**Kick-off: six-axis palletizing robot with carton gripper**

Packing halls stack cartons by hand, and our dealers want an arm that they can install, grease and repair on site. We will build 1,200 a year.

**Work**
- Payload is 70 kg at the tool face, gripper included. Its centre may lie 220 mm out from that face and 150 mm off the tool's axis, in any attitude.
- Reach is 2,050 mm from the vertical axis to the wrist centre.
- Pallets stand all round, so the arm must swing 180° to either side.
- The three main axes need at least 100°/s and the wrist axes 200°/s.
- The hand must tilt 110° either way from straight and turn 300° either way, with its cables and air connected.
- A carton must land within 1 mm of the same place each time.

**Cartons**
- The gripper takes two at once, side by side, 260 to 300 mm wide and 20 kg together.
- Neighbouring rows stand close. One side of the grip must rise at least 60 mm before the hand moves off.
- A failure of power or air must not drop the load.

**Site**
- Existing pedestals have four M20 anchors on 380 x 460 mm. The base must stay within 650 x 650 mm, rear plugs excepted.
- The complete machine may weigh 650 kg, because many halls have raised floors.
- Carton dust and splashes call for IP54. Motors need protection from knocks.
- Our present cabinet supplies 200 V servo power and 24 V for brakes. Plant air is 5 bar.
- The tool face follows ISO 9409-1-100-6-M8, so that dealers can fit other hands.

**Our shop**
We machine and assemble heavy machinery. We have no means to develop motors or precision reducers, and the assembly crew is small, so delicate work must be done at a bench and not on the standing arm.

## Design

**What 70 kg asks of each axis**

I number the axes J1 to J6 from the floor. The hand's face lies 175 mm beyond the wrist centre, so the payload's centre can be √(395² + 150²) = 423 mm from it. That puts 70 x 9.81 x 0.423 = 290 N m on J4 and J5. The tilting housing adds about 12 N m, by estimate. J6 sees 70 x 9.81 x 0.15 = 103 N m.

Reach divides into 150 mm from J1 to J2, 870 mm of upper arm, and √(1,016² + 170²) = 1,030 mm from J3 to the wrist. Stretched level, the payload loads J3 with 70 x 9.81 x 1.45 = 996 N m and J2 with 70 x 9.81 x 2.32 = 1,593 N m. With the arm's own weight, I estimate 1,290 and 3,350 N m.

**A plain serial arm**

A link could drive J3 from a motor at the shoulder. That takes a 14.5 kg motor off the elbow and saves 14.5 x 9.81 x 0.87 = 124 N m at J2, under 4 per cent, for a rod and two more joints. A balancer would relieve J2 further, but a stock reducer already carries the load. Both lose.

The upper arm stands on one side of the turret, and the elbow brings the forearm back to the centre plane.

**Motors and reducers**

Bought cycloidal reducers bring their own main bearings, so each joint needs only a pilot and screw rings. Torque is motor torque x ratio x 0.8, or the reducer's rating where that is lower:

- J1: 22 N m x 140 gives 2,464, limited to 1,960 N m.
- J2: 30 x 171 gives 4,100 N m.
- J3: 12 x 178.5 gives 1,714, limited to 1,600 N m.
- J4 and J5: 4 x 102 gives about 325 N m.
- J6: the same motor, limited to 245 N m.

J1 carries no weight in torsion. With about 680 kg m² at full stretch, by estimate, its 4,900 N m peak gives 7 rad/s², or full speed in 0.4 s. Its main bearing sees about 3,800 N m of tilting moment, which the supplier must confirm.

J2's motor sits on its axis, as no cable passes there. J1 and J3 have hollow reducers and offset motors: a 24:96 gear pair at J1 and a 36:54 pair at J3. The extra gears free a 65 mm and a 42 mm pipe for the cables.

**Keeping weight out of the wrist**

Motors at the wrist would be simpler to gear. Two of them, 9.6 kg, would add 9.6 x 9.81 x 1.03 = 97 N m to J3 and send motor cables across moving axes. I put all three wrist motors on a gearbox at the elbow and run two nested shafts through the forearm.

The J4 reducer weighs 13.5 kg. At the forearm's nose it would add about 84 N m to J3 and thicken the wrist. At the root, the whole forearm rolls instead. The price is a tool cable that has to wind round the root.

The J5 shaft is a 32 mm tube with a 19 mm bore, and the 16 mm J6 shaft runs inside it. Over 0.79 m of free length, the inner shaft whirls at (π/2) x 5,130 x 0.004/0.79² = 52 Hz, about 3,100 rpm. At 225°/s it turns at 37.5 x 51 = 1,913 rpm. Bevel gears take both drives round the corner. The hand is a fork, with the J5 reducer in one side and the J6 gears in the other.

**Iron below, aluminium beyond the elbow**

The base is cast iron; turret and upper arm are ductile iron, where stiffness counts and weight has a short lever. Elbow, forearm and wrist are A356. The forearm tube, 130 mm outside and 114 inside, weighs 8.2 kg/m; in iron it would be 22. Its weakest section, 92 mm outside and 74 inside, has a modulus of 44,400 mm³. The payload gives 449 N m there, or 10 MPa without counting the ribs.

At 1,200 a year I choose sand castings for these shapes. They need draft, mostly 1.5°, and stock at each machined seat. The core in the upper arm also makes the cable way. The motor covers are moulded ABS with 4 mm walls; shoulder screws let them expand without creeping. Flat plates are laser-cut, and spur gears are hobbed from 16MnCr5 and case-hardened.

**Stopping after a full half turn**

A fixed stop has width, so it would end the swing short of 180° on both sides. I hang a finger under the turret that swings 42° either way before it locks against a lug. The pin in the base then stops the arm just past 180° from either direction. The pin is meant to bend first in a crash, and is replaced with its bolted pad.

**Gripping two cartons**

A geared servo turns a 48 mm pinion against a rack. Its 22 N m gives 22/0.024 = 917 N. With friction of 0.3 on both sides, that holds 550 N, against 196 N of carton weight. Swung at full speed on 2.05 m while J1 still accelerates, the cartons pull with √(196² + 320² + 287²) = 472 N. The opening runs from 253 to 313 mm.

The rack pulls 157 mm above the middle of the blades' facings. Two blocks on each of two rails, 58 mm apart, take this as a couple of 917 x 157/58/2 = 1.2 kN per block. An air cylinder alone could close the jaw, but would lose its grip with the air; the servo has a brake.

The front pads rise 75 mm on an air cylinder. A steel slider on its own rails carries the clamp force past the cylinder's rods, and a lock valve holds the pads if air fails. Foam on the pads evens out two cartons of unlike width.

The pinion shaft has one ball bearing; its other end hangs in the coupling, which takes about 140 N sideways. The coupling's maker must accept that.

The servo stands 130 mm out from the frame, where a neighbouring stack would strike it first. A guard of 6 mm steel, as wide as the frame, runs from the deck under the servo and up past its end. Across the outer two of its four screw holes the foot yields at 166 N m, or about 1.4 kN on the upper rim. At 115° of tilt the guard's nearest corner passes 336 x sin 115° + 279 x cos 115° = 187 mm above the forearm's axis, and the conduit's holders reach 148 mm.

**Cables that cross one axis at a time**

The arm's cables twist over 650 mm through J1 and pass through J3. Tool cables cross J4 in a 940 mm loop, J5 in an 860 mm conduit bow and J6 in an 880 mm loop. Near the ends of travel they bend tighter than is usual for moving cable, so this harness is a wearing part with plugs at both ends. The J4 loop is sensitive to how it lies: the fitter runs J4 slowly to both ends before tightening the clips.

**Building and servicing**

The base stands on an open trestle, so that the J1 screws go in from below once the turret is on. Shoulder reducer and upper arm follow. Elbow, forearm and wrist are joined at a bench: at the forearm's nose, bearings and two bevel gears have to go on and mesh with the wrist's gears, which is too delicate for the standing arm. All three, about 135 kg by estimate, are then hung on the upper arm together. An M12 eyebolt on the elbow and a sling round the forearm's tube carry them on either side of their centre of mass, and the sling's length turns them until the J3 screws meet their holes. J3's motor is already on, as only its brake keeps the forearm from dropping once the hoist lets go. The harness goes in late, and a split lid at the shoulder closes round it. Every gear room has a grease nipple and a plugged outlet, except the one for the fork's two bevel gears, which has only a plug. Motors come off outward once the covers are removed; J2's also has an end screw, reached through a plug in the upper arm's hub. The brakes come off with the motors, so before release J2 and J3 must each get a lock, worked out for 3,350 and 1,290 N m, that is bolted across the joint first. Before a wrist motor comes off, the hand must rest on a stand.

**Check against the brief**

- Payload: met in drive torque at J2, with 3,350 of 4,100 N m. The worst wrist load, about 302 of 325 N m, is too close to call on estimates: the tilting housing must be weighed and the drive's losses measured before release. Reducer bearing moments are to be confirmed. The gripper's mass, 50 kg at most beside the cartons, and its loaded centre have yet to be worked out.
- Reach: met, 2,050 mm.
- Swing: met, 180° each way.
- Speed: met, 160°/s at J1, 120 at J2 and J3, 225 at the wrist. Full torque at these speeds lasts only for the seconds of a move, so the motors' heat over a working cycle has to be calculated.
- Tilt and turn: met by the joints, 115° and 360°. With cables connected it stays open: the tightest bends must be worked out, and the loops lengthened where a cable doesn't allow them. Cable life is to be tested. The joint itself reaches 125°, but from 120° the gripper's box can meet the forearm, so the controller ends the tilt at 115°.
- Placing within 1 mm: to be tested.
- Carton width and front lift: met, 253 to 313 mm and 75 mm.
- Holding 20 kg, also after a failure: provided for. The air valve has a single coil, and the outlet that is open without current feeds the cylinder's upper end, so the pads stay down. Friction and holding are to be tested.
- Anchors and tool face: met. Base: met, about 610 x 550 mm over its battery box.
- Mass: 587 kg by estimate, under 650 kg by less than a tenth; the castings must be weighed to settle it.
- IP54: not shown. Lip seals, O-rings and sealant are in place, but the covers have vent slots and the base, open below, holds a bare encoder board. The board needs a sealed box, and the motors and plugs their own IP54; then to be tested.
- Knocks: met for the arm's six motors, which lie under the covers. The gripper's servo has its steel guard, but J1's peak pushes with 4,900/2.05 = 2,390 N, so the guard needs a thicker foot or a stay.
- Supply: met, with 200 V motors, 24 V brakes and a cylinder for 5 bar. The gripper's servo needs an auxiliary amplifier; whether the present cabinet has room for it is a question to you.
- Delicate work at a bench: met. The bearings and bevel gears at the forearm's nose are fitted there, before elbow, forearm and wrist are hung on the upper arm.
- Installing and greasing on site: provided for by anchors, eyebolt threads and nipples. The fork's bevel gears still need a nipple and an outlet.
- Repair on site: missed for the motors of J2 and J3, until each joint has its lock. A failed motor can leave the arm at any angle, so the locks and their seats in the castings have to be worked out for all of them.

The model doesn't yet have the locks for J2 and J3, the encoder board's sealed box, the servo guard's thicker foot or stay, or the nipple and outlet for the fork's bevel gears.

A tight spot lies between the fork's yoke and the wrist's neck. I estimate 2.4 mm between these cast faces and 0.6 mm at the castings' worst, so the first castings must be measured there.

design.py (build123d, millimetres) builds the pieces and their assembly, and ends with product, the parts list, where each made piece names the folder of its shop programs. Its other words: bodies: what moves as one, the first standing still; joins: how the copies of a body hold; joints: a tree, each at 0 in the pose drawn; couples: gears, screws, belts and cables; order: each copy with the way it comes from, and how far; show: about six seconds of the product at work; stands: false if it is held, hung or bolted down; mounted: what a wall, door or bench holds; yearly: how many are made in a year; spec: the ratings, loads, sizes and flows of such a product; drives: what moves each axis; tools: tool points with their payload; harnesses: wires and cables with their ends, holds and runs, cut to length. Part 1 of 5:

FILE: design.py
"""Six-axis palletizing arm, 70 kg payload and 2050 mm reach, with motor covers and a carton gripper."""

import math
from functools import cache
from typing import NamedTuple

from build123d import *


X, Y, Z = Vector(1, 0, 0), Vector(0, 1, 0), Vector(0, 0, 1)

# ---------------------------------------------------------------- Standards
PITCH = {3: 0.5, 4: 0.7, 5: 0.8, 6: 1, 8: 1.25, 10: 1.5, 12: 1.75, 16: 2, 24: 3}
CLEARANCE = {3: 3.4, 4: 4.5, 5: 5.5, 6: 6.6, 8: 9, 10: 11, 12: 13.5, 16: 17.5}  # ISO 273
HEAD = {3: (5.5, 2.5), 4: (7, 3), 5: (8.5, 4), 6: (10, 5), 8: (13, 6), 10: (16, 8), 12: (18, 10), 16: (24, 14)}  # ISO 4762: head, key
WASHER = {4: (15, 1.2), 6: (24, 3), 10: (30, 4), 12: (37, 5)}  # shaft end washers: outside, thickness
KEY = {4: (4, 2.5, 1.8), 5: (5, 3, 2.3), 6: (6, 3.5, 2.8), 8: (7, 4, 3.3), 10: (8, 5, 3.3)}  # DIN 6885: height, depth in shaft, depth in hub
PANEL_NUT = {14: 17, 16: 19, 20: 24, 25: 30}  # across flats
LEAD_IN, DRAFT, BACKLASH = 0.5, 1.5, 0.08
SLIP, PRESS, LIGHT_PRESS, BEARING_FIT = 0.03, 0.05, 0.03, 0.01  # on the diameter; locating bearings sit in M7, floating ones in H7
GEAR_FIT, CUP_FIT, RACEWAY_FIT, NEEDLE_PLAY = 0.02, 0.02, 0.01, 0.04  # keyed gears are light press fits; needle cups sit in N6 and run on h6
CIRCLIP_T, CIRCLIP_GROOVE = 1.2, {24: (25.2, 1.3), 28: (29.4, 1.3)}  # DIN 472, by bore: diameter, width
LOW_HEAD = {12: (7, 8)}  # DIN 7984: height, key


def on(at, out, across=None):
    """The plane through a point that faces along out."""
    out = Vector(out).normalized()
    across = Vector(across) if across else Y if abs(out.X) > 0.9 else X
    return Plane(Vector(at), x_dir=across - out * across.dot(out), z_dir=out)


def polar(plane, pcd, angles):
    return [plane.from_local_coords((pcd / 2 * math.cos(math.radians(a)), pcd / 2 * math.sin(math.radians(a)), 0)) for a in angles]


def circle(plane, pcd, count, first=0.5):
    """Evenly spaced points; first is in pitches."""
    return polar(plane, pcd, [360 * (k + first) / count for k in range(count)])


def grid(plane, us, vs):
    return [plane.from_local_coords((u, v, 0)) for u in us for v in vs]


def on_flank(rib, parting, y):
    """The plane on a cast rib's drafted flank, midway between the first two corners (x, z) of its anticlockwise outline."""
    a, b = (Vector(x, y, z) for x, z in rib[:2])
    out, lean = Y.cross(b - a).normalized(), math.tan(math.radians(DRAFT))
    return on((a + b) / 2 - out * lean * (y - parting), out + Y * lean)


class Drilling(NamedTuple):
    """kind: drill, flat (a counterbore), ream, or tap with the thread's depth."""
    at: Vector
    along: Vector
    d: float
    depth: float
    kind: str = "drill"
    thread: float = 0


class Seat(NamedTuple):
    """A machined round pocket that rises from its floor. A fit has a lead-in; cored is the cast hole in it."""
    floor: Plane
    d: float
    height: float
    fit: bool = False
    cored: float = 0


class Bolts(NamedTuple):
    """Like screws: points on the joint face, the way to the heads, and the thickness that they clamp."""
    points: list
    out: Vector
    size: int
    length: int
    grip: float

    def tapped(self, through=0):
        thread = through or math.ceil(self.length - self.grip + 2 * PITCH[self.size])
        depth = through or math.ceil(thread + 3 * PITCH[self.size])
        return [Drilling(Vector(p), -self.out, self.size, depth, "tap", thread) for p in self.points]

    def slack(self):
        """Holes for shoulder screws, with room for a cover to swell."""
        return [h._replace(d=self.size + 3) for h in self.cleared()]

    def cleared(self, sink=0, start=0, end=None):
        end = end or self.grip
        holes = [Drilling(Vector(p) + self.out * end, -self.out, CLEARANCE[self.size], end - start) for p in self.points]
        wide = math.ceil(HEAD[self.size][0] * 1.1)
        return [Drilling(h.at + self.out * sink, h.along, wide, sink, "flat") for h in holes if sink] + holes


class Strip(NamedTuple):
    """A sheet with one bend along x: its foot lies toward -y, and its raised end closes in a half round about reach."""
    wide: float
    t: float
    angle: float
    reach: float
    eye: float = 0

    @property
    def bend(self):
        return Axis((0, 0, 2.5 * self.t), X)

    def end_at(self, foot):
        """The plane on the raised end's inner face, for a strip that stands on foot."""
        return Plane(foot.location * Pos(self.bend.position) * Rot(self.angle, 0, 0) * Pos(0, self.reach, -1.5 * self.t))


def local(plane, holes):
    """Holes of a link, as the piece that stands on the plane has them."""
    return [h._replace(at=plane.to_local_coords(h.at), along=plane.to_local_coords(plane.origin + h.along)) for h in holes]


def port(plane, depth, size=6):
    """A tapped mouth with a drilled passage behind it."""
    return Drilling(plane.origin, -plane.z_dir, size, depth, "tap", min(depth, size + 4))


def steps(start, *lands):
    """The line (diameter, z) of a stepped shaft or bore; each land is (diameter, where it ends)."""
    line = []
    for d, end in lands:
        line, start = line + [(d, start), (d, end)], end
    return line


# ---------------------------------------------------------------- Axes
SHOULDER_X, SHOULDER_Z, UPPER_ARM, ELBOW_RISE, FOREARM, HAND = 150, 565, 870, 170, 1016, 175
SWIVEL, LEAN, DIP = -88, -2, 24
TILT = 90 - DIP
J2_RANGE, J3_RANGE = (-90, 135), (-190, 70)  # each against the link before it

# Each link's frame has x forward and y to the robot's left.
F0 = Location()
F1 = Rot(0, 0, SWIVEL)
F2 = F1 * Pos(SHOULDER_X, 0, SHOULDER_Z) * Rot(0, LEAN, 0)
F3 = F2 * Pos(0, 0, UPPER_ARM) * Rot(0, DIP - LEAN, 0)
F4 = F3 * Pos(0, 0, ELBOW_RISE)
FW = F4 * Pos(FOREARM, 0, 0)
F5 = FW * Rot(0, TILT, 0)
FG = F5 * Pos(HAND, 0, 0) * Rot(0, -90, 0)


def at_x(x, out=X):
    return on((x, 0, 0), out)


def at_y(y, out=Y, x=0, z=0):
    return on((x, y, z), out)


def at_z(z, out=Z):
    return on((0, 0, z), out)


def at_shoulder(y, out=Y):
    return at_y(y, out, SHOULDER_X, SHOULDER_Z)


def at_head(y, out=Y):
    return at_y(y, out, z=UPPER_ARM)


# ---------------------------------------------------------------- Motors, reducers and gears
class Motor(NamedTuple):
    """The flange face is z = 0 and the shaft points along +z."""
    flange: float
    flange_t: float
    body: float
    pilot: float
    pcd: float
    screw: tuple
    stator: float
    brake: float
    cap_d: float
    cap: float
    shaft: float
    shoulder: float
    end: float
    key: tuple
    end_screw: int
    fit: float = -SLIP
    socket: float = 26

    def bolts(self, *seats):
        return Bolts([p for s in seats for p in circle(s, self.pcd, 4)], -seats[0].z_dir, *self.screw, self.flange_t)

    def sockets(self):
        """Mouths of the power and the encoder socket."""
        back = -self.stator - self.brake
        if self.flange < 100:
            return [on((0, y, back - self.cap - 12), -Z) for y in (-14, 16)]
        return [on(((self.body + d) / 2 + 6, y, back + rise), Z) for d, y, rise in ((self.socket, -self.socket / 2 - 1, 45), (26, 18, 5))]


MOTOR_PILOT = 3
J1_MOTOR = Motor(174, 14, 150, 114.3, 200, (12, 30), 160, 45, 110, 50, 32, 12, 66, (10, 45), 12, socket=42)
J2_MOTOR = J1_MOTOR._replace(stator=195)
J3_MOTOR = Motor(130, 12, 120, 110, 145, (8, 25), 155, 45, 96, 45, 24, 10, 34, (8, 18), 10)
WRIST_MOTOR = Motor(80, 8, 76, 70, 90, (6, 16), 155, 38, 68, 35, 19, 4, 40, (6, 28), 6, GEAR_FIT)


class Reducer(NamedTuple):
    """The carrier's output face is z = 0 and the input lies toward +z."""
    case: list
    carrier: list
    carrier_bore: list
    shaft: list
    shaft_bore: list
    race: float


ROOT_X, OUTER_CUP_X, INNER_CUP_X, CUP_WIDTH = 256, 172, 190, 12  # the needle cups lie well ahead of the gears, whose press fits would close them
J1_REDUCER = Reducer(steps(6, (315, 96), (268 - SLIP, 104)), steps(0, (230 - SLIP, 102)), steps(0, (78, 30.9), (106.2, 92.1), (100.2, 102)), steps(31, (106, 92), (100 - SLIP, 119)), steps(31, (78, 119)), 12)
J2_REDUCER = Reducer(steps(6, (270, 30), (320, 68), (270 - SLIP, 96)), steps(0, (230 - SLIP, 94)), steps(0, (50.2, 94)), steps(20, (50, 120)), steps(20, (22, 50), (13.5, 65), (32, 120)), 12)
J3_REDUCER = Reducer(steps(10, (220, 78), (254, 98), (220 - SLIP, 106)), steps(0, (146 - SLIP, 8), (186, 104)), steps(0, (70, 14), (50, 44.9), (76.2, 96.1), (70.2, 104)), steps(45, (76, 96), (70, 128), (66 + PRESS, 148)), steps(45, (53, 148)), 10)
J4_REDUCER = Reducer(steps(30, (208, 58), (160 - SLIP, 84)), steps(0, (168, 26), (128, 82)), steps(0, (120, 5), (45, 12), (40, 30.9), (58.2, 74.1), (52.2, 82)), steps(31, (58, 74), (52, 92), (48 + LIGHT_PRESS, 104)),
                     steps(31, (34, ROOT_X - OUTER_CUP_X - CUP_WIDTH), (37 - CUP_FIT, ROOT_X - OUTER_CUP_X), (38, 104)), 8)
J5_REDUCER = Reducer(steps(6, (136 - SLIP, 38), (166, 54)), steps(-4, (62 - SLIP, 0), (104, 58)), steps(-4, (46, 12), (34.2, 19.9), (40.2, 48.1), (34.2, 58)), steps(-9, (30, 8), (34, 20), (40, 48), (34, 56)), [], 8)
J6_REDUCER = Reducer(steps(5, (126, 38), (162, 55), (120 - SLIP, 59)), steps(-3, (40 - SLIP, 0), (96, 58)), steps(10.9, (26.2, 50.1), (20.2, 58)), steps(11, (26, 50), (20, 61), (17 + LIGHT_PRESS, 71)), [], 8)

J1_OUT, J2_OUT, J3_OUT = at_z(136), at_y(118, -Y), at_y(206, -Y)
J4_OUT, J5_OUT, J6_OUT = at_x(ROOT_X, -X), at_y(-46, -Y), at_x(158, -X)
J2_CASE_AT, J3_CARRIER_AT = at_shoulder(J2_OUT.origin.Y, -Y), at_head(J3_OUT.origin.Y, -Y)


class Gear(NamedTuple):
    """A turned blank with teeth from face[0] to face[1], and a keyway in its narrowest bore."""
    module: float
    teeth: int
    face: tuple
    bore: list
    key: int = 0
    hub: list = []
    nose: list = []

    @property
    def tips(self):
        return steps(self.face[0], (self.module * (self.teeth + 2), self.face[1]))

    @property
    def line(self):
        return self.hub + self.tips + self.nose

    @property
    def half_pitch(self):
        return 180 / self.teeth


def centres(a, b):
    return a.module * (a.teeth + b.teeth) / 2


def wrist_pinion(start):
    """It sits on the whole length of the motor's shaft; the end washer lies in its counterbore or on its nose."""
    m, end, hub = WRIST_MOTOR, start + 14, 31
    seat = m.end + 1
    hole = steps(m.shoulder, (m.shaft, seat)) + (steps(seat, (25, end)) if end > seat else [])
    return Gear(1.5, 24, (start, end), hole, m.key[0], steps(m.shoulder, (hub, start)), steps(end, (hub, seat)) if end < seat else [])


J1_PINION = Gear(2.5, 24, (52, 81), steps(12, (32, 67), (38, 81)), 10, steps(12, (50, 52)))
J1_GEAR = Gear(2.5, 96, (110, 135), steps(110, (200, 115), (100, 119), (78, 129), (200, 135)))
J3_PINION = Gear(2, 36, (25, 48), steps(10, (24, 35), (32, 48)), 8, steps(10, (42, 25)))
J3_GEAR = Gear(2, 54, (128, 148), steps(128, (66, 148)), 8)
J4_PINION, J5_PINION, J6_PINION = wrist_pinion(51), wrist_pinion(35), wrist_pinion(19)
J4_GEAR = Gear(1.5, 48, (92, 104), steps(92, (48, 104)), 4)
J5_GEAR = Gear(1.5, 48, (136, 148), steps(136, (28, 148)), 4)
J6_GEAR = Gear(1.5, 48, (120, 132), steps(118, (12, 132)), 4, steps(118, (15, 120)))
CHEEK_SHAFT = Gear(1.5, 20, (86, 98), [], 0, steps(13, (12, 82), (16, 86)))
HAND_GEAR = Gear(1.5, 60, (61, 71), steps(61, (17, 71)), 5)
JAW_PINION = Gear(2, 24, (19, 41), steps(4, (WRIST_MOTOR.shaft, 41)), 6, steps(4, (31, 19)))
CHEEK_Y = centres(CHEEK_SHAFT, HAND_GEAR)

# Mitre gears from their apex: module, teeth, face width, hub line, bore line
SMALL_MITRE = (1.5, 22, 7, steps(17.8, (20, 22), (15, 24)), steps(12.5, (12 - GEAR_FIT, 24)))
LARGE_MITRE = (2, 24, 9, steps(26, (44, 53), (38, 54)), steps(19, (24, 22.7), (CIRCLIP_GROOVE[24][0], 24), (24 - BEARING_FIT, 30), (20, 31), (15, 36), (30 - GEAR_FIT, 54)))
MITRE_FRONT, MITRE_BACK, MITRE_KEY, SOCKET_KEY = 12.5, 24, 17, 44
SMALL_KEY, LARGE_KEY = (4, 8, "B"), (6, 12, "B")  # width, length, form: square ends bear on the whole length
B6801, B6901, B6001, B6006 = (12, 21, 5), (12, 24, 6), (12, 28, 8), (30, 55, 13)  # ISO 15: bore, outside, width

# ---------------------------------------------------------------- Base
FOOT_X, FOOT_Y, FOOT_T, ANCHOR_X, ANCHOR_Y = 237, 275, 30, 190, 230
BASE_HALF, BASE_TOP, BASE_WALL, BASE_CEILING, BASE_BOSS = 190, 126, 16, 108, 140
BASE_PLAN, BASE_CORNER = [(-240, BASE_HALF), (-78, BASE_HALF), (-62, 272), (105, 272), (120, 155), (234, 140)], 40  # one side: x, y; it sweeps round the anchors
BASE_CROWN, BASE_ROUND = [(160, BASE_TOP), (300, 58)], 10  # radius and height at which the top starts to fall, and at its skirt
BOX_REAR, BOX_FRONT, BOX_TOP, BOX_WINDOW = -295, -165, 157, (300, 116)
SOLE = [(BOX_REAR - BASE_CORNER, 245), (-FOOT_X, FOOT_Y), (FOOT_X, FOOT_Y)]  # one side: x, y
BOX_SHOULDER, BOX_GUSSET = [(160, BOX_TOP), (197, 136)], (250, 26)  # y, z; the rear flange's half width at the sole, and its thickness
BOX_STEP, BOX_ROOF = -184, 22  # where the ceiling steps down behind the connector plate, and the roof under the stop pad
PIN_AT, STOP_PAD_AT, STOP_PAD = on((-274, 0, 159), Z), on((-254, 0, 159), Z), (90, 90, 20)
PLATE_AT, PLATE = on((BOX_REAR, 0, 79), -X, -Y), (336, 150, 4)
PLATE_FACE = PLATE_AT.offset(PLATE[2])
POWER_AT, SIGNAL_AT, BATTERY_AT, AIR_AT, USER_AT = (PLATE_FACE.shift_origin(PLATE_FACE.from_local_coords(p)) for p in ((124, 0), (66, 8), (-18, 0), (-136, 28), (-92, -36)))
SIZE_24B, SIZE_10B, HOUSING_FLANGE = 120, 73, 4.5  # heavy-duty connectors: the hoods' lengths, and the flange with its gasket
BOARD, BOARD_HOLES = (110, 76, 1.6), ((-50, 50), (-33, 33))
FEEDBACK_NETS = ["+5V", "+5V", *(f"SD{j}_P" for j in range(1, 7)), "SCREEN", "GND", "GND", *(f"SD{j}_N" for j in range(1, 7)), "SCREEN"]
BOARD_AT = on((BOX_REAR + 10, BATTERY_AT.origin.Y, 79), X)
POST_LONG, POST_SHORT, CLAMP_SPAN, CLAMP_HALF = 70, 45, (-26, 26), 23  # DIN 3015 clamps on hexagon posts
LOWER_BUNDLE, UPPER_BUNDLE, TOOL_BUNDLE = 28, 20, 14
BRACKET_T, BRACKET_HALF, BRACKET_LEGS = 6, 36, (64, 54)  # it comes out through the rear window with the clamp on it
BRACKET_AT = on((BOX_STEP - BRACKET_T, 0, 76), -Y)
BASE_CLAMP = on(BRACKET_AT.origin + X * 48, -Z, Y)

J1_CARRIER_BOLTS = Bolts(circle(J1_OUT, 190, 12), -Z, 12, 45, J1_OUT.origin.Z - BASE_CEILING)
PLATE_BOLTS = Bolts(grid(PLATE_AT, (-158, -53, 53, 158), (-66, 66)), -X, 6, 12, PLATE[2])
LOCK_WASHER = (5.3, 10, 0.6)  # DIN 6798: bore, outside, thickness
EARTH_AT = on((BOX_STEP - LOCK_WASHER[2], -70, 121), -Y)
EARTH_BOLT = Bolts([EARTH_AT.origin + X * LOCK_WASHER[2]], -X, 5, 10, 1 + LOCK_WASHER[2])  # clamps the earth wire's ring
BRACKET_BOLTS = Bolts([(BOX_STEP, y, 120) for y in CLAMP_SPAN], -X, 6, 16, BRACKET_T)
STOP_PAD_BOLTS = Bolts(grid(STOP_PAD_AT, (-28, 28), (-32, 32)), Z, 12, 30, 8)
HOUSING_BOLTS = Bolts([p for s, size in ((POWER_AT, SIZE_24B), (SIGNAL_AT, SIZE_10B)) for p in grid(s, (-16, 16), (-size / 2 - 5, size / 2 + 5))], -X, 4, 8, HOUSING_FLANGE)
BATTERY_BOLTS = Bolts(grid(BATTERY_AT, (0,), (-48, 48)), -X, 4, 8, 4)
BOARD_BOLTS = Bolts(grid(BOARD_AT, *BOARD_HOLES), X, 3, 6, BOARD[2])
J1_PIPE = steps(BASE_CEILING, (73 + 2 * PRESS, 136), (75, 300)), steps(BASE_CEILING, (65, 300))
# The pin holds the drive's peak torque, 25 kN, and is the stop's weakest piece: a crash bends it at 49 kN, and it is changed with its pad
STOP_PIN = steps(-18, (20 - SLIP, 0), (28 + PRESS, 18)) + steps(STOP_PAD[2], (25, 66)), []
STOP_PIN_SEAT = Seat(on(PIN_AT.origin - STOP_PAD_AT.origin, Z), 28, STOP_PAD[2], True)
BASE_NIPPLE, J1_GREASE_WAY, GREASE_WAY_D = on((0, 169.2, 116), Y), on((0, 95, J1_OUT.origin.Z), Z), 8
NIPPLE_RECESS = (36, 14)  # in the left shoulder: width, and depth under the nipple
BASE_EYES = [on((x, side * y, BASE_TOP + 1), Z) for x, y in ((-124, 140), (165, 92)) for side in (-1, 1)]  # for M16 eyebolts DIN 580


def encoder_nets(axis):
    return ["+5V", "GND", f"SD{axis}_P", f"SD{axis}_N", "VBAT", "GND", "SCREEN"]


def clamp_bolts(plane):
    """The two screws of a cable clamp that stands on the plane."""
    return Bolts(grid(plane, CLAMP_SPAN, (0,)), plane.z_dir, 6, 45, 2 * CLAMP_HALF - 8)


def post_feet(plane, height):
    return [on(p, plane.z_dir) for p in grid(plane.offset(-height), CLAMP_SPAN, (0,))]


BASE_SEATS = [Seat(J1_OUT, 230, 4, True, 60), Seat(at_z(BASE_CEILING - 1), 73, 29, True, 60), Seat(at_z(BASE_CEILING, -Z), 280, 4, cored=60),
              *(Seat(on(p, Z), 44, 4) for p in grid(at_z(FOOT_T - 2), (-ANCHOR_X, ANCHOR_X), (-ANCHOR_Y, ANCHOR_Y)))]
BASE_HOLES = [*J1_CARRIER_BOLTS.cleared(), *PLATE_BOLTS.tapped(), *STOP_PAD_BOLTS.tapped(BOX_ROOF), Drilling(PIN_AT.origin, -Z, 20, BOX_ROOF, "ream"),
              *EARTH_BOLT.tapped(), *BRACKET_BOLTS.tapped(), *(Drilling(p.origin, -Z, 16, 35, "tap", 29) for p in BASE_EYES),
              port(BASE_NIPPLE, 77, 8), Drilling(J1_GREASE_WAY.origin, -Z, GREASE_WAY_D, 22),
              *(Drilling(s.floor.origin, -Z, 24, FOOT_T - 2) for s in BASE_SEATS[3:])]  # four M20 anchors

# ---------------------------------------------------------------- Turret and shoulder cover
TURRET_Z, TURRET_R, DECK_Z, DISC_R, DISC_T, TUB_WALL = 232, 187, 296, 180, 50, 10
TURRET_FOOT = [(2 * TURRET_R, TURRET_Z), (2 * TURRET_R, 250), (364, 256), (304, 260), (280, 294), (0, 304)]
PILLAR = [(-150, 250), (222, 250), (296, 470), (150, 600), (-44, 590)]
STOP_LUG_D, STOP_LUG_HALF, STOP_LUG_TAIL = 50, 17, 58  # a boss round the stop's pivot, and a tail that its ears meet
STOP_COLLAR, STOP_NECK = 60, [(42, 250), (34, 272)]  # the neck flares into a collar over the stop: diameter, z
RIB_EDGE = (279, 455, 12)  # the neck runs on up the front rib as its round edge, to: x, z, diameter
STOP_WEB = [(177, 226), (228, 226), (228, 252), (177, 252)]
STOP_LEDGE = [(160, 233), (186, 233), (186, 245), (160, 245)]
RIM_PADS = [[(300, 588), (333, 588), (329, 634), (300, 634)], [(300, 496), (329, 496), (333, 542), (300, 542)]]
BUFFER_BLOCKS = [[(237, 296), (237, 358), (170, 358), (140, 254), (176, 254)],
                 [(-69, 573), (-129, 589), (-134, 556), (-84, 440), (-54, 440), (-44, 550)]]
WITNESS_LUG = [(208, 700), (256, 690), (256, 728), (214, 746)]
ARCH = (96, 136)
COVER_WALL, COVER_ROUND = 4, 9
SHOULDER_RIM = on((0, -250, 331), (0, -3, 2))

# A facet is three points of its plane.
TUB_FACETS = [((288, 0, 458), (283, -165, 458), (288, 0, 700)), ((288, 0, 458), (283, -165, 458), (160, 0, 256)),
              ((0, -250, 331), (100, -250, 331), (0, -160, 256)), ((200, -250, 331), (158, -85, 256), (85, -160, 256)),
              ((-205, -250, 331), (-165, -70, 256), (-100, -160, 256)), ((-212, 0, 331), (-205, -250, 331), (-168, 0, 256)),
              ((-212, 0, 331), (-205, -250, 331), (-212, 0, 700)), ((0, 0, 696), (100, 0, 696), (0, -100, 692)),
              ((0, 0, 250), (100, 0, 250), (0, -160, 255)), ((-100, 0, 696), (-212, 0, 604), (-212, -100, 598))]
SHOULDER_FLANGE = [(-203, 2), (198, 2), (282, 152), (286, 432), (-100, 432), (-209, 318)]
SHOULDER_FACETS = [((0, -320, 500), (100, -320, 500), (0, -320, 600)), ((0, -200, 716), (100, -200, 716), (0, -300, 716)),
                   ((0, -23, 671), (100, -23, 671), (0, -108, 716)), ((0, -238, 349), (100, -238, 349), (0, -320, 410)),
                   ((260, -163, 462), (263, -23, 671), (212, -320, 716)), ((186, -238, 349), (260, -163, 462), (210, -320, 490)),
                   ((210, -320, 716), (210, -320, 490), (256, -200, 490)), ((-182, -238, 349), (-188, -23, 671), (-176, -320, 716)),
                   ((-80, -320, 410), (-80, -320, 640), (-180, -250, 410)), ((20, -320, 716), (-80, -320, 636), (-20, -108, 716))]
SHOULDER_INSIDE = (50, -150, 560)
SHOULDER_VENT = (4, (238, -168, 664), 8, 13, (6, 76))  # facet, centre, count, pitch, slot

J1_MOTOR_ANGLE = 236.25
J1_MOTOR_AT = on(polar(at_z(326), 2 * centres(J1_PINION, J1_GEAR), [J1_MOTOR_ANGLE])[0], -Z)
J2_MOTOR_AT = on((SHOULDER_X, -14, SHOULDER_Z), Y, -Z)
TURRET_PADS = [(J1_MOTOR_AT, (160, 222)), (J2_MOTOR_AT, (176, 230))]  # octagons: across, diagonal
BUFFERS_AT, BUFFER = [on_flank(block, 0, 74) for block in BUFFER_BLOCKS], (50, 25, 10)  # diameter, height, stud; the arm's lug meets them just beyond its range
SWING_AT, SWING_T, SWING_BORE, SWING_ANGLE = on((228, 0, 218), -Z), 31, 36, 42  # drawn in so far that its hub stays inside the pin's track
SWING_OUTLINE = [(94, 10, 8), (16, 19, 24), (-3, 73, 15), (-36, 62, 15), (-26, 22, 20)]  # one side: x, y, radius
SWING_CONE, SWING_ROUND = [(20, -6), (200, 21)], 5  # its top falls from the hub to the finger's tip: diameter, depth
SWING_EAR, EAR_X = (21, 20, 12), -45  # length, thickness, height over the hub; its place beside the lug at full swing
SWING_SOCKET, SWING_SINK = Seat(SWING_AT.offset(-31), 32, 31, True), 13
SWING_END = SWING_T + 4.5
SWING_BUSH = (steps(1 - SWING_SOCKET.height, (SWING_SOCKET.d - SLIP, 0), (SWING_BORE - 0.1, SWING_END - 3), (SWING_BORE + 8, SWING_END)),
              steps(1 - SWING_SOCKET.height, (13.5, SWING_END - SWING_SINK), (20, SWING_END)))
PIPE_CLAMP = on((0, -16, 600), -Y)  # high on the tub's wall, so that the cables twist over half a metre of the axis
TURRET_CLAMP = on((0, 112, DECK_Z - 2 + POST_LONG), Z)
J1_SEAL_AT, LAND_Y = at_z(DECK_Z - 6, -Z), 62
J2_PORT_Y, J2_PORT_ANGLES = 13, (0, -120)  # the passages run behind the reducer's spigot into two cored pockets
J1_OUTLET, J2_NIPPLE, J2_OUTLET = TURRET_PORTS = [on((-75, 80, DECK_Z - 2), Z)] + [on(p, p - at_shoulder(J2_PORT_Y).origin) for p in polar(at_shoulder(J2_PORT_Y), 2 * DISC_R - 0.6, J2_PORT_ANGLES)]
TURRET_EYE = on((SHOULDER_X, 25, SHOULDER_Z + DISC_R), Z)  # for an M12 eyebolt

J1_CASE_BOLTS = Bolts(polar(at_z(TURRET_Z), 292, [J1_MOTOR_ANGLE + 22.5 * k for k in range(1, 16)]), -Z, 10, 90, 75)
J1_GEAR_BOLTS = Bolts(circle(J1_OUT.offset(119), 89, 6), Z, 6, 20, 10)
J2_CASE_BOLTS = Bolts(circle(at_shoulder(DISC_T), 296, 24), Y, 12, 45, 25)
SHOULDER_COVER_BOLTS = Bolts([SHOULDER_RIM.from_local_coords(p) for p in ((-188, 12), (0, 11), (188, 12), (270, 153), (275, 410), (155, 421), (-198, 290))], SHOULDER_RIM.z_dir, 6, 12, COVER_WALL)
TURRET_EARTH_AT = on((48, -TUB_WALL - LOCK_WASHER[2], 545), Z)
TURRET_EARTH_BOLT = EARTH_BOLT._replace(points=[TURRET_EARTH_AT.origin + Y * LOCK_WASHER[2]], out=-Y)
SWING_BOLT = Bolts([SWING_SOCKET.floor.origin], -Z, 12, 70, SWING_SOCKET.height + SWING_END - SWING_SINK)
J1_MOTOR_BOLTS, J2_MOTOR_BOLTS = J1_MOTOR.bolts(J1_MOTOR_AT), J2_MOTOR.bolts(J2_MOTOR_AT)


def motor_seats(motor, plane, room, depth, cored=0):
    """The pilot of a motor, and the room for its pinion."""
    floor = lambda z: on(plane.origin + plane.z_dir * z, -plane.z_dir)
    return [Seat(floor(MOTOR_PILOT + 1), motor.pilot, MOTOR_PILOT + 1, True, cored), Seat(floor(depth), room, depth - MOTOR_PILOT - 1, cored=cored)]


TURRET_SEATS = [Seat(at_z(TURRET_Z + 9, -Z), 268, 9, True, 250), Seat(J1_SEAL_AT, 95, 12, True, 82),
                *motor_seats(J2_MOTOR, J2_MOTOR_AT, 70, 36),
                Seat(at_shoulder(20), 270, DISC_T - 20, True, 240), SWING_SOCKET]
J1_PILOT, J1_PINION_ROOM = motor_seats(J1_MOTOR, J1_MOTOR_AT, 76, 85, 76)
J1_DRIVER_HOLE = Drilling(J1_MOTOR_BOLTS.points[2] + Z * 314, -Z, 14, 60)  # lets a driver past the tub's rim
TURRET_HOLES = [J1_DRIVER_HOLE, *J1_CASE_BOLTS.tapped(), *(a if a.at.Z < 700 or a.at.X > 200 else b for a, b in zip(J2_CASE_BOLTS.tapped(), J2_CASE_BOLTS.tapped(DISC_T))),
                *J1_MOTOR_BOLTS.tapped(), *J2_MOTOR_BOLTS.tapped(), *SHOULDER_COVER_BOLTS.tapped(),
                *SWING_BOLT.tapped(), *TURRET_EARTH_BOLT.tapped(), *(port(p, 20, 10) for p in BUFFERS_AT), *(port(p, 12) for p in post_feet(TURRET_CLAMP, POST_LONG)), *clamp_bolts(PIPE_CLAMP).tapped(),
                Drilling(TURRET_EYE.origin, -Z, 12, 28, "tap", 22), *(port(on((333, -1, SHOULDER_Z + z), X), 18) for z in (-58, -34, 34, 58)),
                *(port(p, depth) for p, depth in zip(TURRET_PORTS, (18, 55, 55)))]

# ---------------------------------------------------------------- Upper arm
ARM_PARTING, ARM_ROUND = 216, 12
ARM_ROWS = [(0, 152, 96, 236), (150, 127, 108, 244), (312, 93, 140, 268), (490, 82, 150, 273), (570, 82, 148, 273), (680, 85, 160, 275), (790, 101, 186, 282), (870, 107, 201, 282)]  # z, half width, inner y, outer y
ARM_ROOM = [(60, 100, 146, 226), (115, 106, 146, 230), (150, 110, 132, 232), (312, 82, 151, 257), (570, 71, 160, 262), (680, 73, 171, 264), (745, 72, 200, 268), (780, 66, 229, 270), (830, 60, 229, 270)]  # its floor leaves stock for the carrier screws' seat
HUB_R, HUB_Y, HUB_WEB, HUB_ROOM = 158, (92, 240), 143, 264
HEAD_R, HEAD_Y, HEAD_WEB, HEAD_ROOM = 112, (200, 285), 226, 176
ARM_LUG = [(25, 195), (39, 194), (112, 270), (96, 288), (54, 296)]
ARM_MARK = [(52, 140), (96, 118), (104, 168), (62, 180)]
ARM_TAB = [(58, 690), (90, 696), (90, 728), (58, 740)]
HUB_LUGS = [[(130, -8), (165, -4), (157, 66), (120, 76)], [(36, -140), (42, -184), (66, -184), (72, -130)]]
HEAD_LUG_R, HEAD_LUG_HALF = (128, 178), 22  # it meets the elbow's two buffers
ARM_EYE = on((0, ARM_PARTING, UPPER_ARM + HEAD_R), Z)  # for an M12 eyebolt
HUB_PLUG_AT = at_y(HUB_WEB - 4)  # closes the way to the shoulder motor's end screw
HATCH_AT, HATCH, HATCH_WINDOW = at_y(276, z=450), (124, 180, 6), (84, 140)
HUB_LID, HEAD_LID, LID_T, GROMMET_D = 296, 208, 3, 80
ARM_CLAMP = at_y(HATCH_AT.origin.Y - POST_SHORT, -Y, z=HATCH_AT.origin.Z)

J2_CARRIER_BOLTS = Bolts(circle(J2_OUT, 190, 18), Y, 12, 45, HUB_WEB - J2_OUT.origin.Y)
J3_CARRIER_BOLTS = Bolts(circle(J3_CARRIER_AT, 120, 12), Y, 12, 40, HEAD_WEB - J3_OUT.origin.Y)
HUB_LID_BOLTS = Bolts(circle(at_y(HUB_Y[1]), 282, 4), Y, 6, 14, LID_T)
HEAD_LID_BOLTS = Bolts(polar(at_head(HEAD_Y[1]), 194, (30, 150, 270)), Y, 6, 14, LID_T)
HATCH_BOLTS = Bolts(grid(HATCH_AT, (-52, 52), (-78, 78)), Y, 6, 14, HATCH[2])
J3_PIPE = steps(14, (50 + PRESS + LIGHT_PRESS, 45), (50 - SLIP, 162)), steps(14, (42, 162))

ARM_SEATS = [Seat(at_y(114, -Y), 276, 114 - HUB_Y[0]), Seat(J2_OUT, 230, 4, True), Seat(at_y(HUB_WEB), 224, 4, cored=150), Seat(at_y(HUB_Y[1]), 2 * HUB_R - 4, 6, cored=230),
             Seat(at_head(HEAD_Y[0], -Y), 2 * HEAD_R + 6, 24, cored=76), Seat(J3_CARRIER_AT, 146, 6, True, 76), Seat(at_head(HEAD_WEB), 150, 4, cored=76)]
ARM_HOLES = [*J2_CARRIER_BOLTS.cleared(), *J3_CARRIER_BOLTS.cleared(), *HUB_LID_BOLTS._replace(length=20).tapped(), *HEAD_LID_BOLTS.tapped(), *HATCH_BOLTS.tapped(20),
             Drilling(HUB_PLUG_AT.origin, -Y, 24, 21, "tap", 21), Drilling(ARM_EYE.origin, -Z, 12, 28, "tap", 22)]

# ---------------------------------------------------------------- Elbow housing, its cover and the wrist gearbox
ELBOW_FRONT, ELBOW_LEFT, ELBOW_WALL, J3_BOSS, J3_FACE = 100, 90, 10, 256, 108
ELBOW_WEB = 20  # the two walls that carry the forearm
SPOT_FACE = (17.5, 2)  # diameter, depth: the gearbox screws' heads bear on machined seats in the cored wall
ELBOW_GUSSET, GUSSET_Z = [(30, 84), (30, 46), (74, -14), (92, -14), (92, 84)], (-40, 56)  # x, y; ties the front wall to the gear case
ELBOW_PARTING = ELBOW_LEFT - COVER_ROUND
ELBOW_RIM = on((-54, -54, 0), (-1, -1, 0))
ELBOW_FACETS = [((-265, -250, 88), (22, -250, 54), (-50, -106, 286)), ((-130, -40, 288), (100, -40, 294), (100, 90, 298)),
                ((12, -250, 0), (100, -168, 0), (12, -250, 50)), ((100, 90, -96), (-200, 90, -96), (100, -250, -86)),
                ((ELBOW_FRONT, 0, 0), (ELBOW_FRONT, 50, 0), (ELBOW_FRONT, 0, 50)), ((0, ELBOW_LEFT, 0), (50, ELBOW_LEFT, 0), (0, ELBOW_LEFT, 50)),
                ((0, -250, 0), (50, -250, 0), (0, -250, 50)), ((-276, 0, 0), (-276, -250, 0), (-270, -250, 88)),
                ((-192, 90, 0), (-276, 0, 0), (-192, 90, 50)), ((-276, -250, -18), (-190, -250, -86), (-276, 0, -24)),
                ((-130, -40, 290), (-205, 90, 294), (-268, -250, 90)), ((-50, -106, 286), (-130, -40, 290), (-265, -250, 88))]
ELBOW_INSIDE = (-60, -60, 100)
ELBOW_VENT = (2, (42, -222, -8), 6, 12, (6, 80))
ELBOW_TABS = [(0, (-10, -118, 262)), (0, (50, -180, 162)), (2, (70, -196, -68)), (1, (-135, 8, 289)), (3, (-60, -68, -92))]  # facet, screw
# Two steps and the ear rise out of the top toward the left: the crest's rear and front corner (x, z), and the y at which it starts to sink
TOP_STEPS = [((76, 309), (120, 309), 30), ((0, 313), (26, 313), 30), ((-200, 310), (-44, 301), 56)]
TOP_LEVEL, STEP_FLANK, STEP_BLEND, STEP_FADE = 296, 10, 12, [(0, 0), (18, 5), (38, 15), (60, 28)]  # fade: distance, drop
FRONT_RIB, FRONT_RIB_Y = [(94, 60), (110, 60), (110, 72), (94, 72)], (-160, -62)
J3_BUFFER = (30, 20, 8)


def elbow_block(limit, side):
    """The outline (x, z) of a buffer's block, square to the arm's lug just beyond that end of the range."""
    inner, outer = HEAD_LUG_R
    face, back = [(inner + 2, 0), (outer, 0)][::side], [(outer - 18, 56), (inner - 10, 56)][::side]
    corners = [Vector(r, side * (HEAD_LUG_HALF + J3_BUFFER[1] + t)).rotate(Axis.Z, limit) for r, t in face + back]
    return [(p.X, p.Y) for p in corners]


J3_BLOCKS = [elbow_block(limit, side) for limit, side in zip(J3_RANGE, (-1, 1))]
J3_BUFFERS_AT = [on_flank(block, ELBOW_PARTING, 142) for block in J3_BLOCKS]
J3_MOTOR_AT = on((-centres(J3_PINION, J3_GEAR), 32, 0), Y, -X)
J3_SEAL_AT, J3_PAD = at_y(47), (130, 170)
J4_MOTOR_AT, J5_MOTOR_AT, J6_MOTOR_AT = WRIST_MOTORS_AT = [on(p, X) for p in circle(on((ELBOW_FRONT, 0, ELBOW_RISE), X), 2 * centres(J4_PINION, J4_GEAR), 3)]
PANEL_AT, PANEL, PANEL_WINDOW = on((ELBOW_FRONT, -88, -16), X), (146, 112, 6), (114, 84)
PANEL_LEDGE = 20
ELBOW_CLAMP = on((ELBOW_FRONT - POST_LONG, -52, -10), -X, Z)
TOOL_POWER_AT, TOOL_SIGNAL_AT, TOOL_AIR_AT = (on((ELBOW_FRONT + PANEL[2], y, z), X) for y, z in ((-92, 4), (-126, 4), (-110, -36)))
J3_OUTLET, J3_NIPPLE = ELBOW_PORTS = [on(p, p - Y * 92) for p in polar(at_y(92), J3_BOSS - 4, (0, 112.5))]
ELBOW_EYE = on((88, 55, 307), Z)  # for an M12 eyebolt; a sling round the forearm takes the other end

GEARBOX_BLOCK = [(-40, 56), (50, 56), (80, 86), (80, 262), (62, 284), (-40, 284), (-96, 216), (-96, 124)]  # y, z
GEARBOX_BARREL = [(150, 130), (216, 156), (238, 164), (237, 184), (226, 188), (222, 232)]  # diameter, x
GEARBOX_PARTING = 164
J4_OUTLET, J4_NIPPLE = GEARBOX_PORTS = [on(p, p - Vector(170, 0, ELBOW_RISE)) for p in polar(on((170, 0, ELBOW_RISE), X), 232, (148, 200))]
CABLE_CLIP, CLIP_WIDTH, CLIP_FOOT = (TOOL_BUNDLE, 20, 18), 12, 2  # DIN 3016 cushioned clip: bore, outside, reach from the screw
BARREL_SLOPE = math.degrees(math.atan2(GEARBOX_BARREL[2][0] - GEARBOX_BARREL[3][0], 2 * (GEARBOX_BARREL[3][1] - GEARBOX_BARREL[2][1])))
BARREL_CLIPS_AT = [Plane(Pos(0, 0, ELBOW_RISE) * Rot(around, 0, 0) * Pos(174, 0, 118.75) * Rot(0, BARREL_SLOPE, 0) * Rot(0, 0, turn)) for around, turn in ((170, -10), (237, 50))]
J4_RING = steps(226, (207, 236)) + [(202, 238), (198, 254)], steps(226, (170, 254))

J3_CASE_BOLTS = Bolts(circle(at_y(J3_FACE), 238, 16), Y, 8, 35, 20)
GEARBOX_BOLTS = Bolts([(ELBOW_FRONT, y, z) for y, z in ((-48, 232), (-5, 271), (50, 271), (-52, 110), (-26, 72), (22, 69))], -X, 10, 40, ELBOW_WEB - SPOT_FACE[1])
GEARBOX_SPOTS = [Seat(on(p, -X).offset(GEARBOX_BOLTS.grip), *SPOT_FACE) for p in GEARBOX_BOLTS.points]
GEARBOX_DOWELS = [on((ELBOW_FRONT, y, z), X) for y, z in ((-30, 254), (-32, 94))]
PANEL_BOLTS = Bolts(grid(PANEL_AT, (-64, 65), (-48, 40)), X, 5, 16, PANEL[2])
J4_CASE_BOLTS = Bolts(circle(at_x(198), 184, 12), X, 6, 60, 48)
J3_MOTOR_BOLTS, WRIST_MOTOR_BOLTS = J3_MOTOR.bolts(J3_MOTOR_AT), WRIST_MOTOR.bolts(*WRIST_MOTORS_AT)


def clip_bolts(*planes):
    return [Bolts([p.origin], p.z_dir, 5, 10, CLIP_FOOT) for p in planes]


def facet_plane(facet, inside, near=None):
    """A facet's plane, facing outward, with its origin at the foot of near."""
    a, b, c = map(Vector, facet)
    out = (b - a).cross(c - a).normalized()
    out = out if out.dot(a - Vector(inside)) > 0 else -out
    near = Vector(near) if near else a
    return on(near - out * out.dot(near - a), out, Z.cross(out) if abs(out.Z) < 0.9 else X)


TAB_PLANES = [facet_plane(ELBOW_FACETS[k], ELBOW_INSIDE, p) for k, p in ELBOW_TABS]
ELBOW_COVER_BOLTS = [Bolts([p.offset(-COVER_WALL).origin], p.z_dir, 5, 12, COVER_WALL) for p in TAB_PLANES]
ELBOW_SEATS = [Seat(at_y(99), 220, J3_FACE - 99, True, 140), Seat(at_y(54), 118, 32), Seat(at_y(86), 150, 13, cored=108), Seat(J3_SEAL_AT, 62, 7, True), Seat(at_y(30), 54, 17), *motor_seats(J3_MOTOR, J3_MOTOR_AT, 82, 50), Seat(ELBOW_EYE, 30, 4)]
ELBOW_HOLES = [*(b if a.at.X > 110 or a.at.Z < -110 else a for a, b in zip(J3_CASE_BOLTS.tapped(), J3_CASE_BOLTS.tapped(30))), *(port(p, 18, 8) for p in J3_BUFFERS_AT),
               *J3_MOTOR_BOLTS.tapped(), *PANEL_BOLTS.tapped(), *(h for b in ELBOW_COVER_BOLTS for h in b.tapped(10)),
               *(Drilling(Vector(p), -X, CLEARANCE[10], ELBOW_WEB) for p in GEARBOX_BOLTS.points), *(Drilling(p.origin, -X, 8, ELBOW_WEB, "ream") for p in GEARBOX_DOWELS),
               *(Drilling(p.offset(4).origin, -p.z_dir, 12, 4, "flat") for p in ELBOW_PORTS), *(port(p, 56) for p in ELBOW_PORTS),
               Drilling(ELBOW_EYE.origin, -Z, 12, 26, "tap", 22)]
GEARBOX_SEATS = [*(Seat(on((x, 0, ELBOW_RISE), X), d, h, fit, cored) for x, d, h, fit, cored in ((198, 209, 34, False, 150), (160, 160, 38, True, 140), (118, 82, 4, False, 0), (112, 21, 6, True, 0))),
                 *(s for p in WRIST_MOTORS_AT for s in motor_seats(WRIST_MOTOR, p, 44, 46))]
GEARBOX_HOLES = [*local(at_z(-ELBOW_RISE), J4_CASE_BOLTS.tapped()), *GEARBOX_BOLTS.tapped(), *WRIST_MOTOR_BOLTS.tapped(), *(Drilling(p.origin, X, 8, 12, "ream") for p in GEARBOX_DOWELS),
                 *(Drilling(p.offset(4).origin, -p.z_dir, 12, 4, "flat") for p in GEARBOX_PORTS), *(port(p, 38) for p in GEARBOX_PORTS),
                 *(h for b in clip_bolts(*BARREL_CLIPS_AT) for h in b.tapped())]

# ---------------------------------------------------------------- Forearm and wrist
TUBE_D, NOSE_X, NECK_BORE = 130, 850, 55
FOREARM_LINE = steps(252, (120 - SLIP, 256), (180, 272)) + [(TUBE_D, 272), (TUBE_D, 690), (118, 725), (92, 785), (88, 820), (88, 828)] + steps(828, (124, NOSE_X), (NECK_BORE - SLIP, 856))
FOREARM_BORE = [(104, 252), (104, 280), (114, 300), (114, 688), (102, 722), (74, 785), (66, 824), (36, 838), (36, 849)] + steps(849, (45, 856))
NOSE_RIB, RIB_HALF = [(700, 40), (700, 62), (806, 60), (816, 40)], 9  # x, height
SADDLES_AT = [on((x, 0, 70), Z) for x in (316, 660)]
SADDLE, HOLDER_RISE, HOLDER_D, HOLDER_W, CONDUIT_D = (64, 84, 10), 36, 64, 44, 32
FOREARM_CLIPS_AT = [Plane(Rot(around, 0, 0) * Pos(264, 0, 90) * Rot(0, 0, turn)) for around, turn in ((222, 30), (140, 0), (60, 15))]
# The lips of the root seal and the nose seal run on tracks that are plunge-ground within h11
SHAFT_SEAL, TRACK_D, TRACK_MARGIN = (32, 45, 7), 31.85, 4  # the seal: bore, outside, width
ROOT_SEAL_X, NOSE_SEAL_X = ROOT_X - J4_REDUCER.carrier_bore[3][1], NOSE_X - 1
J5_TRACKS = [steps(x - TRACK_MARGIN, (TRACK_D, x + SHAFT_SEAL[2] + TRACK_MARGIN)) for x in (ROOT_SEAL_X, NOSE_SEAL_X)]
J5_TRACK_LANDS = [land for (d, start), (_, end) in J5_TRACKS for land in ((SHAFT_SEAL[0], start), (d, end))]

J5_SHAFT = (steps(136, (28 + LIGHT_PRESS, 148), (30 - RACEWAY_FIT, OUTER_CUP_X + CUP_WIDTH + 2), *J5_TRACK_LANDS, (SHAFT_SEAL[0], 949), (30, 979)),
            steps(136, (20.2, INNER_CUP_X - 1)) + steps(INNER_CUP_X, (20 - CUP_FIT, INNER_CUP_X + CUP_WIDTH)) + steps(INNER_CUP_X + CUP_WIDTH + (1 - CUP_FIT) / 2, (19, 979)))
# From its needle cup to its front bearing the J6 shaft runs free: it would whirl at 3100 rpm, and turns at 2000 at most
J6_SHAFT = steps(113, (12, 118), (12 + LIGHT_PRESS, 132), (14 - RACEWAY_FIT, INNER_CUP_X + CUP_WIDTH + 3)) + steps(208, (16, 973)) + steps(976, (14, 986), (12, 1003)), []
J5_RACEWAY, J6_RACEWAY = J5_SHAFT[0][2:4], J6_SHAFT[0][4:6]  # hardened and ground for the needle bearings
J5_REAR_SEATS, J6_REAR_SEATS = J5_SHAFT[0][:2], J6_SHAFT[0][:4]
J5_FRONT_SEAT, J6_FRONT_SEAT = J5_SHAFT[0][-2:], J6_SHAFT[0][-2:]  # ground to k5 for a bearing and a mitre gear each
# The 6006 locates both long shafts. It lies between the neck spacer and a shoulder of the wrist body, which the mitre gear passes
NECK_SHOULDER = Seat(at_x(-45, -X), 50.4, 9, cored=44)
NECK_BEARING_AT = NECK_SHOULDER.floor.offset(NECK_SHOULDER.height)
NECK_SPACER = tuple(steps(856, (d, FOREARM + NECK_BEARING_AT.origin.X - B6006[2] - SLIP)) for d in (NECK_BORE - 0.2, 48))
# Cross shaft and cheek shaft each have a locating 6001 between a shoulder and a circlip, and a 6901
CROSS_SHOULDER, CHEEK_SHOULDER = MITRE_BACK + B6001[2], 74
CROSS_SHAFT = steps(-30, (12 - SLIP, 12), (12, CROSS_SHOULDER), (16, CHEEK_Y - MITRE_BACK), (12, CHEEK_Y - 13)), []
CHEEK_SPACER = steps(30, (15, CHEEK_SHOULDER)), steps(30, (12.2, CHEEK_SHOULDER))
BARREL_R, BARREL_Y, NECK_FLANGE = 63, (-46, 35), (124, 18)
BARREL_RIM = steps(BARREL_Y[0], (2 * BARREL_R, -35)) + [(2 * BARREL_R - 4, -33), (98, -27)]
BARREL_ARC, NECK_BLEND = [(43, 60), (65, -70)], 12  # radius and y of its ends, which lie beyond the barrel's faces
# The neck stays slim as far as the yoke's rim reaches at the ends of the tilt, where two cast faces pass each other
NECK_ROWS = [(-152, 0, 48, 48), (-136, -1, 44, 35), (-120, -2, 41, 33.5), (-90, -4, 38, 33.5), (-60, -3, 37, 34), (-30, -2, 36, 36), (0, -2, 34, 37)]  # x, y, half width, half height
RING_R, RING_Y, CHEEK_R, CHEEK_FACES, HAND_FACE = 89, (-84, -63), 54, (38, 81), 103
CHEEK_ROOM, CHEEK_FLOOR, CHEEK_LID_T, NECK_RELIEF, J5_LIMIT = 48, 42, 5, 36, 125
HAND_OVAL, HAND_RIM, YOKE_CROWN, YOKE_BLEND = (128, 82), 74, 100, 20  # half axes of the yoke's foot, and the x at which it starts; radii
RING_ROUND, CHEEK_ROUNDS, FORK_BLANK = 7, (12, 5), 100  # the cheek's inner and outer edge; half width before the sides are cut
CHEEK_RING = (66, 2)  # O-ring under the lid: bore, cord
# The cheek's seal runs on a sleeve on the wrist body, at the tilt's speed; the cross shaft with its keys and gears lies inside the grease room
CHEEK_SEAL, SEAL_Y, WRIST_SPIGOT, SEAL_BOSS = (35, 42, 4), 41, 30, 52  # the seal: bore, outside, width
SEAL_SLEEVE = tuple(steps(BARREL_Y[1], (d, SEAL_Y)) for d in (CHEEK_SEAL[0], WRIST_SPIGOT))
SEAL_SEAT = Seat(at_y(SEAL_Y, -Y), *CHEEK_SEAL[1:], True)
SEAL_MOUTH = SEAL_SEAT.floor.offset(SEAL_SEAT.height)
CAP_LINE = [(176, 38), (174, 60), (164, 68)]
CAP_RIM, CAP_DOME, CAP_WALL, CAP_BORE = 38.5, 90, 5, [(167, 38), (167, 54), (136, 54), (134, 68)]
TOOL_FLANGE = steps(158, (125, HAND)), steps(158, (40, 169), (63, HAND))  # ISO 9409-1-100-6-M8
CHEEK_AXIS = on((0, CHEEK_Y, 0), X, -Y)
CHEEK_PLUG_AT = on((-CHEEK_R, CHEEK_Y, 0), -X)
WRIST_NIPPLE, WRIST_OUTLET = (on((0, -5, side * 44), Z * side) for side in (1, -1))
J6_NIPPLE = on((92, RING_Y[0], -38), -Y)  # into the hand gear's room
J6_OUTLET = on((127, 0, J6_REDUCER.case[0][0] / 2 - 0.5), Z)  # in the reducer's case, between its main bearings
CROSS_GROOVE, CHEEK_GROOVE = (Seat(p, *CIRCLIP_GROOVE[B6001[1]]) for p in (at_y(MITRE_BACK, -Y), CHEEK_AXIS.offset(CHEEK_SHOULDER + B6001[2])))
NOSE_DOWEL = on((NOSE_X, 0, -53), X)
FLANGE_DOWEL = on(circle(at_x(HAND), 100, 12, 1)[0], -X)
# The conduit ends behind the cheek, in an angled gland on a bracket
GLAND_BRACKET, GLAND_BRACKET_AT = Strip(44, 4, 90, 24, 25), on((59, CHEEK_FACES[1] + CHEEK_LID_T, -10), Y, (4, 0, 3))
GLAND_FOOT = [(-22, 0), (-22, -58), (-8, -72), (8, -72), (40, -46), (40, -32), (22, -14), (22, 0)]
GLAND_AT, GLAND_BEND, GLAND_SOCKET = GLAND_BRACKET.end_at(GLAND_BRACKET_AT), (6, 36, 45), (46, 25)  # start, radius, angle; diameter, length
GLAND_TAIL, TRUMPET = 14, (24, 90, 3)  # the gland's nut is a trumpet that rounds the cables' way out: radius, angle, wall
GLAND_MOUTH = Plane(GLAND_AT.location * Pos(0, GLAND_BEND[1], GLAND_BEND[0]) * Rot(-GLAND_BEND[2], 0, 0) * Pos(0, -GLAND_BEND[1], GLAND_SOCKET[1]))

FOREARM_BOLTS = Bolts(circle(J4_OUT, 150, 12), X, 8, 30, 16)
NOSE_BOLTS = Bolts(polar(at_x(NOSE_X), 106, [a + b for a in range(45, 360, 90) for b in (-20, 0, 20)]), -X, 6, 35, 22)
HOLDER_BOLTS = Bolts([p for s in SADDLES_AT for p in grid(s, (-27, 27), (0,))], Z, 5, 25, SADDLE[2] + 6)
J5_CARRIER_BOLTS = Bolts(polar(J5_OUT, 86, [37.5 * k for k in range(-4, 5)]), -Y, 8, 60, 47)
J5_CASE_BOLTS = Bolts(circle(at_y(RING_Y[0]), 151, 12), -Y, 6, 35, 23)
J6_CASE_BOLTS = Bolts(polar(at_x(HAND_FACE), 143, [a + b for a in (0, 180) for b in (-45, -22.5, 22.5, 45)]), X, 6, 20, 10)  # under ring and cheek, clear of the neck's way
FLANGE_BOLTS = Bolts(circle(J6_OUT, 78, 12), X, 6, 20, 10)
CHEEK_SCREWS = [(x, CHEEK_FACES[1], z * s) for s in (-1, 1) for x, z in ((-30, 30), (20, 41), (60, 41))]
CHEEK_LID_BOLTS = Bolts(CHEEK_SCREWS[:4], Y, 5, 14, CHEEK_LID_T)
GLAND_BRACKET_BOLTS = Bolts(CHEEK_SCREWS[4:], Y, 5, 20, CHEEK_LID_T + GLAND_BRACKET.t)

FOREARM_HOLES = [*FOREARM_BOLTS.cleared(), *NOSE_BOLTS.cleared(), *HOLDER_BOLTS.tapped(20), *(h for b in clip_bolts(*FOREARM_CLIPS_AT) for h in b.tapped()), Drilling(NOSE_DOWEL.origin, -X, 8, 12, "ream")]
WRIST_SEATS = [Seat(at_y(-40, -Y), 62, 6, True, 52), Seat(at_y(CROSS_SHOULDER, -Y), B6001[1] - BEARING_FIT, 11.5, True), Seat(at_y(CROSS_SHOULDER - 1), 24, SEAL_Y - CROSS_SHOULDER + 1),
               *(Seat(p, 16, 8) for p in (WRIST_NIPPLE, WRIST_OUTLET)),
               Seat(at_x(-78, -X), NECK_BORE, FOREARM - NOSE_X - 78, True, 46), Seat(NECK_BEARING_AT, NECK_BORE - BEARING_FIT, FOREARM - NOSE_X + NECK_BEARING_AT.origin.X, True, 46), NECK_SHOULDER]
WRIST_HOLES = [*local(on((FOREARM, 0, 0), Z), [*NOSE_BOLTS.tapped(NECK_FLANGE[1]), Drilling(NOSE_DOWEL.origin, X, 8, 12, "ream")]),
               *J5_CARRIER_BOLTS.tapped(), port(WRIST_NIPPLE, 18), port(WRIST_OUTLET, 18)]
TILT_SEATS = [Seat(J5_OUT, 136, J5_OUT.origin.Y - RING_Y[0], True, 126), SEAL_SEAT, Seat(at_y(SEAL_Y - 1), 38, 2), Seat(at_x(98.5), 120, 4.5, True), Seat(at_x(85), 98, 13.5),
              Seat(CHEEK_AXIS.offset(85), 35, 18), Seat(CHEEK_AXIS.offset(CHEEK_SHOULDER), B6001[1] - BEARING_FIT, 11, True), Seat(CHEEK_AXIS.offset(22), B6901[1] - BEARING_FIT, CHEEK_SHOULDER - 22, True),
              Seat(at_y(CHEEK_FACES[1] - 1.6), CHEEK_RING[0] + 2 * CHEEK_RING[1], 1.6)]
TILT_HOLES = [*J5_CASE_BOLTS.tapped(), *J6_CASE_BOLTS.tapped(), *CHEEK_LID_BOLTS.tapped(), *GLAND_BRACKET_BOLTS.tapped(), port(CHEEK_PLUG_AT, 30, 12), port(J6_NIPPLE, 58)]
TOOL_BOLTS = Bolts(circle(at_x(HAND), 100, 6, 0), X, 8, 25, 12)
FLANGE_HOLES = local(at_x(0), [*FLANGE_BOLTS.cleared(7), *TOOL_BOLTS.tapped(17), Drilling(FLANGE_DOWEL.origin, -X, 8, 17, "ream")])

# ---------------------------------------------------------------- Gripper
PLATE_T, FRAME_TOP, FRAME_FOOT, FRAME_FRONT, FRAME_REAR, FRAME_SIDE = 12, -24, -277, 35, -100, 100
ADAPTER = steps(170, (63 - SLIP, HAND), (176, HAND + 12), (124 - SLIP, HAND + 17)), steps(170, (40, HAND + 12), (116, HAND + 17))
TOP_SEAT = Seat(at_z(-0.5), ADAPTER[0][-1][0] + SLIP, PLATE_T + 0.5, True, 120)  # takes the adapter's spigot
TOP_OUTLINE, TOP_NOSE = [(-114, 135), (72, 135), (142, 56)], 70  # one side: x, y; the radius of its front corners
UPRIGHT_OUTLINE = [(128, FRAME_TOP), (185, FRAME_FOOT), (132, FRAME_FOOT), (132, -255), (158, -255), (149, -216), (42, -216), (32, -226)]  # one side: y, z
UPRIGHT_WINDOW, UPRIGHT_ROUND = [(56, -46), (111, -46), (145, -196), (56, -196)], 8
DECK_HALF = 186
DECK_OUTLINE = [(-118, DECK_HALF), (50, DECK_HALF), (50, 64), (66, 54)]  # one side: x, y
TOP_AT, DECK_AT = at_z(FRAME_TOP), at_z(FRAME_FOOT - PLATE_T)
UPRIGHTS_AT = [at_x(FRAME_FRONT), at_x(FRAME_REAR - PLATE_T)]
SIDES_AT = [at_y(-FRAME_SIDE, -Y), at_y(FRAME_SIDE + PLATE_T, -Y)]
SIDE_FEET, SIDE_WINDOWS = (-244, -230), ([(-43, -46), (21, -46), (21, -190), (-16, -190), (-16, -160), (-43, -160)], [(-86, -46), (21, -46), (21, -196), (-30, -196), (-46, -180), (-86, -180)])  # right, left: x, z
SERVO_AT, SERVO = on((-60, -FRAME_SIDE - PLATE_T, -204), Y), (70, 130)
SERVO_GUARD, GUARD_TONGUE = (136, 116, 6, 159), (130, 69)  # legs, thickness, width; the foot's tongue passes between the uprights: width, length
GUARD_AT = on(((FRAME_FRONT + FRAME_REAR) / 2, SERVO_AT.origin.Y - SERVO[1] - 14, FRAME_FOOT), X)  # leaves 8 mm behind the servo
